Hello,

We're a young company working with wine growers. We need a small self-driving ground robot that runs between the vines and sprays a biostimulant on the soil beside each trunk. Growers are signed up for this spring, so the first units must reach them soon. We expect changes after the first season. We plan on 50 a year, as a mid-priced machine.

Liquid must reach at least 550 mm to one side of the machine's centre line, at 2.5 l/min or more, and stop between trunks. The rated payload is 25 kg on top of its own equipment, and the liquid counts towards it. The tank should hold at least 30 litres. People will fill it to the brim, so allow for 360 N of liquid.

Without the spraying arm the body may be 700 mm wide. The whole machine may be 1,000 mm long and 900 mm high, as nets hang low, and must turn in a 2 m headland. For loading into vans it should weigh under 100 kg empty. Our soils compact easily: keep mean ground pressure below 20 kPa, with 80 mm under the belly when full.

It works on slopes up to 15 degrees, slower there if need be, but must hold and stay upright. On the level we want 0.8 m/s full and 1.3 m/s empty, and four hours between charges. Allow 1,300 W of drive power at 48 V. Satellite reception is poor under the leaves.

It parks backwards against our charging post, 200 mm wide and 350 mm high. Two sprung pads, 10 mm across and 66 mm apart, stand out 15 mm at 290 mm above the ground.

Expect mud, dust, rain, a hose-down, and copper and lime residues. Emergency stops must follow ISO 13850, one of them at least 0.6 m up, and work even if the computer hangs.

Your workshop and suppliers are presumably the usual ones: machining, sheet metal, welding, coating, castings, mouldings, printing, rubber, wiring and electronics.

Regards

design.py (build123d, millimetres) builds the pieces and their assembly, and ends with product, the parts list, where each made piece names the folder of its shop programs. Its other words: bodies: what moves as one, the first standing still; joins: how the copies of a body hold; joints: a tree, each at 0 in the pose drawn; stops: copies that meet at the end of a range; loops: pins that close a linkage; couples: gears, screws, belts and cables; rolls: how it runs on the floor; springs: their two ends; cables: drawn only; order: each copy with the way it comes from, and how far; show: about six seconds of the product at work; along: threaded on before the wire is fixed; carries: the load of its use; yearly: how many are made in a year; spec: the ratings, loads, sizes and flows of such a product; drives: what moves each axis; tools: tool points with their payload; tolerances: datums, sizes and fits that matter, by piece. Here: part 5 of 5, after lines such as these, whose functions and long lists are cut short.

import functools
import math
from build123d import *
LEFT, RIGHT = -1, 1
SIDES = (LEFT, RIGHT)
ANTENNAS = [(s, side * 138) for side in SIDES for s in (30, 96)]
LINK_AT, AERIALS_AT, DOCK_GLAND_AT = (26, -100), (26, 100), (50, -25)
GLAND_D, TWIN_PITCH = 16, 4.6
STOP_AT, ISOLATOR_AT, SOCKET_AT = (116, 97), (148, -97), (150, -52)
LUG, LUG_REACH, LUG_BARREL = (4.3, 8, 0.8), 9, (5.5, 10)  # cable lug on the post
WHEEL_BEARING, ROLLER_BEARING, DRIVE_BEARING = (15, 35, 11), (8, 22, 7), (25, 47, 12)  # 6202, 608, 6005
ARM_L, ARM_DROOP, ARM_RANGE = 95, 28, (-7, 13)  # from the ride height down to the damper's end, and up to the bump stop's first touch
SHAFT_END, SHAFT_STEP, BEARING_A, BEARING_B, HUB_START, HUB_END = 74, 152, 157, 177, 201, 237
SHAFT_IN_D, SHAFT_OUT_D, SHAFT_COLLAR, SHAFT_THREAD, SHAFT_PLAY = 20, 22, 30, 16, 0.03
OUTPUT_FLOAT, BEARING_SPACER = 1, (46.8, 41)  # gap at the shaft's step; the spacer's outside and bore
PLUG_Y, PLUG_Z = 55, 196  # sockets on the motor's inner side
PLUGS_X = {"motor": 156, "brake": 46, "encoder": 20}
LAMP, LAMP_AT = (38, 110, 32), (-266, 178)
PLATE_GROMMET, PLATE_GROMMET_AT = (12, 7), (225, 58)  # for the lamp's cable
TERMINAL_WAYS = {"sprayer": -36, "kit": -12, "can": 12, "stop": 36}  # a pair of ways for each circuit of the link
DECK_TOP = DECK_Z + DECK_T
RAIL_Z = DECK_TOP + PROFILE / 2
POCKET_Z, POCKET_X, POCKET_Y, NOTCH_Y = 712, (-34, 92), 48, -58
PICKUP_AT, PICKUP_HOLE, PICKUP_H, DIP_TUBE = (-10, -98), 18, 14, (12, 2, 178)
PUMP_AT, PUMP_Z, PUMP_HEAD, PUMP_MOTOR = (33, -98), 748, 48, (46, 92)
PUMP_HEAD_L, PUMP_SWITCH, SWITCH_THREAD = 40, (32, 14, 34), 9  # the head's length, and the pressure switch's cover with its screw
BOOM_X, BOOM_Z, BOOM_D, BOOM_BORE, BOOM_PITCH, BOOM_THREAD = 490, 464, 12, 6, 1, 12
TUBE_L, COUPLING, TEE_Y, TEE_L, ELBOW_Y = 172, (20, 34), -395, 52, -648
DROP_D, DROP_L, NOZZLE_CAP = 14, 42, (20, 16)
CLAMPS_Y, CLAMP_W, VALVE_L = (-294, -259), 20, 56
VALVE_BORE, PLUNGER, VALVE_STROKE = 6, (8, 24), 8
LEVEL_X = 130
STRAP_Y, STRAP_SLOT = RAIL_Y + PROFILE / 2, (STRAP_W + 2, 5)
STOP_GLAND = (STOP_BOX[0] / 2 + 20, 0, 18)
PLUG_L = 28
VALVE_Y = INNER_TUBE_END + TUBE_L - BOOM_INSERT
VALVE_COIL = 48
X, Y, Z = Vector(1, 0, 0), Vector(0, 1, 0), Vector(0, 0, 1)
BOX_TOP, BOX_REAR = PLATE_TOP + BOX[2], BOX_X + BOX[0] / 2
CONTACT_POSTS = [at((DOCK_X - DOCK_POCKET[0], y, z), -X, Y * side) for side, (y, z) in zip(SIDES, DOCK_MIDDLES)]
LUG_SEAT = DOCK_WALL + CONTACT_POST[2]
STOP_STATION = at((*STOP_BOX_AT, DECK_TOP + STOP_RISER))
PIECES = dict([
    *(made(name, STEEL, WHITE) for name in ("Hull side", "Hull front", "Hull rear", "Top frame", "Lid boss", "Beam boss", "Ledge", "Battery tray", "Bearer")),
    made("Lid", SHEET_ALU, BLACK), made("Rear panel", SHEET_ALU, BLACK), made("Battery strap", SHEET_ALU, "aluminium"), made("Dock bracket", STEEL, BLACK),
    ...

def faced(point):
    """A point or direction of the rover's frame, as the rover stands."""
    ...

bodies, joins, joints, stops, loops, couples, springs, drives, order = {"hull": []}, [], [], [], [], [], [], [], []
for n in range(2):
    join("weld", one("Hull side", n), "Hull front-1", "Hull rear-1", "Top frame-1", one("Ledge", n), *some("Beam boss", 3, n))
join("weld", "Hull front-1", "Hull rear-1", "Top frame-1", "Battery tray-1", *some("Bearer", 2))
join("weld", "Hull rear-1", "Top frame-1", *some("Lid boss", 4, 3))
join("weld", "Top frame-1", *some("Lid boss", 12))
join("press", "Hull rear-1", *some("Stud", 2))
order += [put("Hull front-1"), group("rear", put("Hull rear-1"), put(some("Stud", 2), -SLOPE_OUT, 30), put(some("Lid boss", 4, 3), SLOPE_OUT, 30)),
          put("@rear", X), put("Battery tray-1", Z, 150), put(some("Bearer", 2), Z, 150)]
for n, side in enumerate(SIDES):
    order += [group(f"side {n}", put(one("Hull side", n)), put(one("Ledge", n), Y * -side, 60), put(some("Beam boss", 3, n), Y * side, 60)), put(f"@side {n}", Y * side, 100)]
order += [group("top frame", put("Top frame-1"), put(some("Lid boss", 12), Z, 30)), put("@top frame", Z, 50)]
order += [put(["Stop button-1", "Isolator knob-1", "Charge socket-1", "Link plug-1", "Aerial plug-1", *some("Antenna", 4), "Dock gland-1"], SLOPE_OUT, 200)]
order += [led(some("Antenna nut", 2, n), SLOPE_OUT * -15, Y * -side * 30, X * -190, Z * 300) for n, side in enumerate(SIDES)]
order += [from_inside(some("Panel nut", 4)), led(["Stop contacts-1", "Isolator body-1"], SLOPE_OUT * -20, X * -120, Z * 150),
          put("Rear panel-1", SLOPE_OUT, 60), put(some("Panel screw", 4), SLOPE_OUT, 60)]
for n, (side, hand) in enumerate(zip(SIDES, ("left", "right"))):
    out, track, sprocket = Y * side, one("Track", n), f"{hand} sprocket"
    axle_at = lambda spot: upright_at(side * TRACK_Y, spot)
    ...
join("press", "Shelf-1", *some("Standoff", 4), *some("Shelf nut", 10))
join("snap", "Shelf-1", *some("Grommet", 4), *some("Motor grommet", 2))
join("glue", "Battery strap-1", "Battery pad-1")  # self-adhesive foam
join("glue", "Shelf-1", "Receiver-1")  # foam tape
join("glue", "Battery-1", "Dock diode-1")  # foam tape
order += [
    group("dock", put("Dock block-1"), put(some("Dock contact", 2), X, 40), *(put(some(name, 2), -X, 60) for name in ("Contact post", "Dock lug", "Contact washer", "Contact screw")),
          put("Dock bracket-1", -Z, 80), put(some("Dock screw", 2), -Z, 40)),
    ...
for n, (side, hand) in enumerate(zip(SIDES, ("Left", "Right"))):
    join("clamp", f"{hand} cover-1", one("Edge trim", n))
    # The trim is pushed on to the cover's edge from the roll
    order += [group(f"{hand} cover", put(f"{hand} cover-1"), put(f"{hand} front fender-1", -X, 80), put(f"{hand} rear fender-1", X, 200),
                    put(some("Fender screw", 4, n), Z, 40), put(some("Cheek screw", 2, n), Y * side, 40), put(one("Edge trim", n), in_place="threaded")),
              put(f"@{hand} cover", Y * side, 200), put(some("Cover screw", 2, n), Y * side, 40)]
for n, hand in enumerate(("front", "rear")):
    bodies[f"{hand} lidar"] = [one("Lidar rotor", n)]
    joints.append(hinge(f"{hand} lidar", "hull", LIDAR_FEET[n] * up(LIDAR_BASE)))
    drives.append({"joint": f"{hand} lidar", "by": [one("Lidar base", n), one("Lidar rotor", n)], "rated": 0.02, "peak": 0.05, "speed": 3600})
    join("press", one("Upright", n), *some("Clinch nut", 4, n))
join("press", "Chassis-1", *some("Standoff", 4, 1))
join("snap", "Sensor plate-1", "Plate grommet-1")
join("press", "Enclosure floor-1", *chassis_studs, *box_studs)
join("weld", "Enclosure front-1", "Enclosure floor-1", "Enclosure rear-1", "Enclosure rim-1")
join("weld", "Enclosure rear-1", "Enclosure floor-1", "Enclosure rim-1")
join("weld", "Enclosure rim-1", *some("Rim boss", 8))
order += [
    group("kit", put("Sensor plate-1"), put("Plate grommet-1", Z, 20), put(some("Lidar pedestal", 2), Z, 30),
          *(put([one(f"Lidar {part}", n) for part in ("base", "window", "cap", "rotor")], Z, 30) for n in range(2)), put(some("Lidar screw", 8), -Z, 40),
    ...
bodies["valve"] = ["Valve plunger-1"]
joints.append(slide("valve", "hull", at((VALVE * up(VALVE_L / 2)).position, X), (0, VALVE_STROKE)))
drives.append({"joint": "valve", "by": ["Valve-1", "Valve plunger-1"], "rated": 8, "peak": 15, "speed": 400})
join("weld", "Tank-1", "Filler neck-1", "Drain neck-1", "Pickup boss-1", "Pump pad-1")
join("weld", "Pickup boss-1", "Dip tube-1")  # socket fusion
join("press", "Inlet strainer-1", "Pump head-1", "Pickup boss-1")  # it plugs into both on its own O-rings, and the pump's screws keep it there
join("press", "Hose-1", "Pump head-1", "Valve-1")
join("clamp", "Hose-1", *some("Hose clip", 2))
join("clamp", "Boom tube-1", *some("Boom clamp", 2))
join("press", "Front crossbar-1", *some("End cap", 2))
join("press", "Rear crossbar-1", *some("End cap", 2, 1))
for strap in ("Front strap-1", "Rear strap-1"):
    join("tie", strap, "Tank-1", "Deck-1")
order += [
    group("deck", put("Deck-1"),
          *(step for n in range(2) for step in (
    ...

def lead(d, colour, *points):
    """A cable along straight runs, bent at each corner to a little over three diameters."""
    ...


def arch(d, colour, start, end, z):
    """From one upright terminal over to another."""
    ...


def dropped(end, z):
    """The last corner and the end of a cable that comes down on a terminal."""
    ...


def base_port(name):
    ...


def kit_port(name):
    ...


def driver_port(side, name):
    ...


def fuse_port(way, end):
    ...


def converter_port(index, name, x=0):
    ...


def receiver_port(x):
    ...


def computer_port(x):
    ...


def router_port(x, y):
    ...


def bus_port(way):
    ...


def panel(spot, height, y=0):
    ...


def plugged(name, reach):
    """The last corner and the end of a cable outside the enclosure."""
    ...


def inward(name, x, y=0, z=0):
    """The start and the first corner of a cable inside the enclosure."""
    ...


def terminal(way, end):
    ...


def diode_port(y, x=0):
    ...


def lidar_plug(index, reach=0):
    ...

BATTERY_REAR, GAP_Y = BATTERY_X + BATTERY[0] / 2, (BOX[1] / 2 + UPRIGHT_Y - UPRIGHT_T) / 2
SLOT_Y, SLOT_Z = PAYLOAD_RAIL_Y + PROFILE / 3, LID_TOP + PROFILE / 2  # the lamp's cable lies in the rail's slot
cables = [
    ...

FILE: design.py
    lead(3, "yellow", panel(STOP_AT, -38, -19), panel(STOP_AT, -38, -57), (296, 20, 196), (304, -50, 194), *(panel((LINK_AT[0] + 4, LINK_AT[1]), depth) for depth in (-26, -12))),
    lead(4, "black", panel(SOCKET_AT, -12), panel(SOCKET_AT, -26), (170, -34, 316), (40, -30, 322), (14, -45, 268), (BATTERY_REAR, -45, 268)),
    lead(3, "red", *dropped(fuse_port("kit", "out"), 304)[::-1], (190, -22, 300), (195, -30, 225), (298, -45, 190), panel(LINK_AT, -30, 1.5), panel(LINK_AT, -12, 1.5)),
    lead(3, "red", *dropped(fuse_port("sprayer", "out"), 300)[::-1], (194, -13, 296), (200, -22, 228), (300, -42, 194), panel(LINK_AT, -27, 4.5), panel(LINK_AT, -12, 4.5)),
    lead(3, "black", bus_port(2), (20, 42, 290), (110, 20, 322), (184, -5, 314), (200, -22, 218), (299, -45, 184), panel(LINK_AT, -33, -1.5), panel(LINK_AT, -12, -1.5)),
    lead(3, "grey", base_port("link"), (38, -35, 287), (183, -28, 287), (190, -38, 215), (294, -50, 178), panel(LINK_AT, -36, -4.5), panel(LINK_AT, -12, -4.5)),
    lead(3.5, "red", diode_port(-20), diode_port(-20, 18), (BATTERY_REAR + 12, -20, 262), (BATTERY_REAR, -20, 262)),

    lead(7, "black", panel(LINK_AT, PLUG_L), panel(LINK_AT, 50), (330, -96, 335), (300, -80, 420), *plugged("link", 70)),
    lead(7, "black", panel(AERIALS_AT, PLUG_L), panel(AERIALS_AT, 50), (345, 77, 300), (300, 62, 420), *plugged("aerials", 70)),
    lead(6, "black", lidar_plug(0), lidar_plug(0, 27), (-165, -GAP_Y, 381), (185, -GAP_Y, 381), (225, -118, 410), *plugged("front lidar", 62)),
    lead(6, "black", lidar_plug(1), lidar_plug(1, 32), (240, 98, 420), *plugged("rear lidar", 62)),
    lead(5, "black", (PUMP_AT[0], PUMP_AT[1] - 27, PUMP_Z - PUMP_SWITCH[2] / 2), (PUMP_AT[0] + 6, -125, 718), (150, -118, 717), (236, -104, 718), (262, -98, 690), (256, -72, 545), (300, -58, 505),
         (345, -50, 497), (335, -46, 455), *plugged("pump", 60)),
    lead(2.5, "black", (PUMP_AT[0] + 8, PUMP_AT[1] - 31, PUMP_Z - PUMP_SWITCH[2] / 2), (52, -131, 716), (112, -128, 724), (104, -100, 724), (74, -66, 728),
         (PUMP_AT[0] + PUMP_MOTOR[0] / 2, -66, PUMP_Z)),  # the pressure switch's loop to the motor
    lead(5, "black", (BOOM_X - VALVE_COIL, VALVE_Y + VALVE_L / 2, BOOM_Z), (410, -208, 464), (330, -120, 440), *plugged("valve", 70)),
    lead(5, "black", (LEVEL_X + 13, STRAP_Y + 10, RAIL_Z + 45), (164, 151, 550), (164, 152, 495), (348, 152, 495), (335, 120, 456), (270, 24, 432), *plugged("level", 50)),
    lead(5, "black", (LAMP_AT[0] + LAMP[0] / 2, LAMP_AT[1], SLOT_Z), (-222, LAMP_AT[1], SLOT_Z), (-218, SLOT_Y, SLOT_Z), (218, SLOT_Y, SLOT_Z), (*PLATE_GROMMET_AT, SLOT_Z - 4),
         *plugged("lamp", PLATE_GROMMET_AT[0] - BOX_REAR)),
    lead(5, "black", *((STOP_STATION * Pos(STOP_GLAND)).position + X * reach for reach in (0, 30)), (130, 162, 494), (356, 162, 494), (342, 124, 462), (270, 4, 452), *plugged("stop", 60)),

    *(lead(3, "black", *inward("link", 126, y, z), *dropped(terminal(way, "in"), 432 + 3 * k)) for k, (way, (y, z)) in enumerate(zip(TERMINAL_WAYS, ((3, -3), (-3, -3), (3, 3), (-3, 3))))),
    arch(4, "black", terminal("sprayer", "out"), converter_port(2, "in"), 430), arch(4, "black", terminal("kit", "out"), converter_port(1, "in"), 436),
    arch(3, "grey", terminal("can", "out"), kit_port("link"), 430), lead(3, "yellow", *inward("stop", 112), *dropped(terminal("stop", "out"), 438)),
    lead(7, "black", *inward("aerials", 100), *dropped(router_port(24, -14), 446)),
    lead(6, "black", *inward("front lidar", 110), *dropped(router_port(0, -14), 456)), lead(6, "black", *inward("rear lidar", 110), *dropped(router_port(24, 14), 446)),
    lead(5, "black", *inward("pump", 98), *dropped(kit_port("pump"), 414)), lead(5, "black", *inward("valve", 102), *dropped(kit_port("valve"), 424)),
    lead(5, "black", *inward("level", 100), *dropped(kit_port("level"), 432)), lead(5, "black", *inward("lamp", 120), *dropped(kit_port("lamp"), 420)),
    arch(4, "black", converter_port(2, "out"), kit_port("supply"), 418), arch(3, "grey", kit_port("can"), computer_port(30), 436),
    arch(4, "black", converter_port(1, "out"), computer_port(42), 431), arch(3, "black", converter_port(1, "out", 6), router_port(32, 0), 420),
    arch(5, "blue", computer_port(-24), router_port(-24, 0), 434),
]
for side, hand in zip(SIDES, ("left", "right")):
    plug = lambda name: (PLUGS_X[name], side * PLUG_Y, PLUG_Z)
    lug = (CONTACT_POSTS[side > 0] * Pos(LUG_REACH, 0, LUG_SEAT + LUG_BARREL[1])).position
    dock_end = (diode_port(-4, 22), diode_port(-4)) if side == LEFT else ((12, 2, 272), (BATTERY_REAR, 2, 272))
    cables += [
        *(arch(4.5, "orange", *((x + 3.2 * k, y + 3.4 * k * side, z) for x, y, z in (plug("motor"), driver_port(side, "motor"))), 291) for k in (-1, 0, 1)),
        arch(4, "grey", plug("encoder"), driver_port(side, "encoder"), 286),
        arch(4, "black", plug("brake"), base_port(f"{hand} brake"), 262), arch(3, "grey", base_port(f"{hand} can"), driver_port(side, "can"), 277),
        lead(3.5, "red" if side == LEFT else "black", lug, (308, lug.Y, lug.Z), (309, side * 50, 255),
             panel(DOCK_GLAND_AT, 46, side * TWIN_PITCH / 2), panel(DOCK_GLAND_AT, -40, side * TWIN_PITCH / 2), (200, side * 8, 200), (165, side * 14, 323), (30, side * 4, 325), *dock_end)]


def aerial(index, *way):
    return lead(2.5, "black", panel(ANTENNAS[index], -9), panel(ANTENNAS[index], -21), *way)


def aerial_plug(y):
    return panel(AERIALS_AT, -28, y), panel(AERIALS_AT, -12, y)


cables += [aerial(0, *aerial_plug(-4)), aerial(1, (240, -112, 234), (190, -44, 242), *dropped(receiver_port(6), 266)),
           aerial(2, *aerial_plug(4)), aerial(3, (272, 110, 234), (296, 92, 220), *aerial_plug(0))]


def driving(seconds, turned, lifted=None, spraying=False):
    arms = {f"{hand} {place} arm": ARM_RANGE[1] * (place == lifted) for hand in ("left", "right") for place in ("front", "middle", "rear")}
    return {"move": {"left sprocket": turned, "right sprocket": turned, "front lidar": 4 * turned, "rear lidar": 4 * turned, "valve": VALVE_STROKE * (not spraying), **arms},
            "seconds": seconds, "steady": True}


product = {
    "name": "Tracked vineyard spraying rover",
    "yearly": 50,
    "pieces": PIECES,
    "bodies": bodies,
    "joins": joins,
    "joints": joints,
    "stops": stops,
    "loops": loops,
    "couples": couples,
    "springs": springs,
    "drives": drives,
    # The collar between the drive bearings' inner rings and the spacer between their outer rings match within the bearings' axial play.
    "tolerances": {name: {"datums": [[r, 0, BEARING_B]], "features": [{"at": [r, 0, BEARING_A + DRIVE_BEARING[2]], "place": 0.03}]}
                   for name, r in (("Drive shaft", (SHAFT_COLLAR + DRIVE_BEARING[0]) / 4), ("Bearing spacer", sum(BEARING_SPACER) / 4))},
    "cables": cables,
    "order": order,
    # The wheels run on the tracks, not on the floor, and each sprocket drives its own track, so that the rover steers by skidding
    "rolls": {"along": faced(-X), "wheels": [["left rear wheels", "Capped wheel-3"], ["right rear wheels", "Capped wheel-6"]], "driven_by": "left rear wheels"},
    "tools": [{"on": "Deck-1", "at": [0, 0, DECK_TOP], "payload_kg": 25}],
    "carries": [{"on": ["Tank rail-1", "Tank rail-2"], "newtons": 360}],  # a full tank
    "show": [{"light": True, "seconds": 0.5}, driving(1.5, 180), driving(0.5, 240, "front"), driving(0.5, 300, "middle"), driving(0.5, 360, "rear"), driving(0.5, 420),
             driving(1, 450, spraying=True), driving(1, 540)],
    "spec": {"grams": 76000,
             "volts": 48, "watts": 1300,
             "flows": [{"of": "water", "bar": 4, "in": faced((*PICKUP_AT, POCKET_Z - 150)), "out": faced((BOOM_X, ELBOW_Y, BOOM_Z - DROP_L + 5)),
                        "open": {"valve": 0}, "shut": {"valve": VALVE_STROKE}, "bore": 4}]},
}
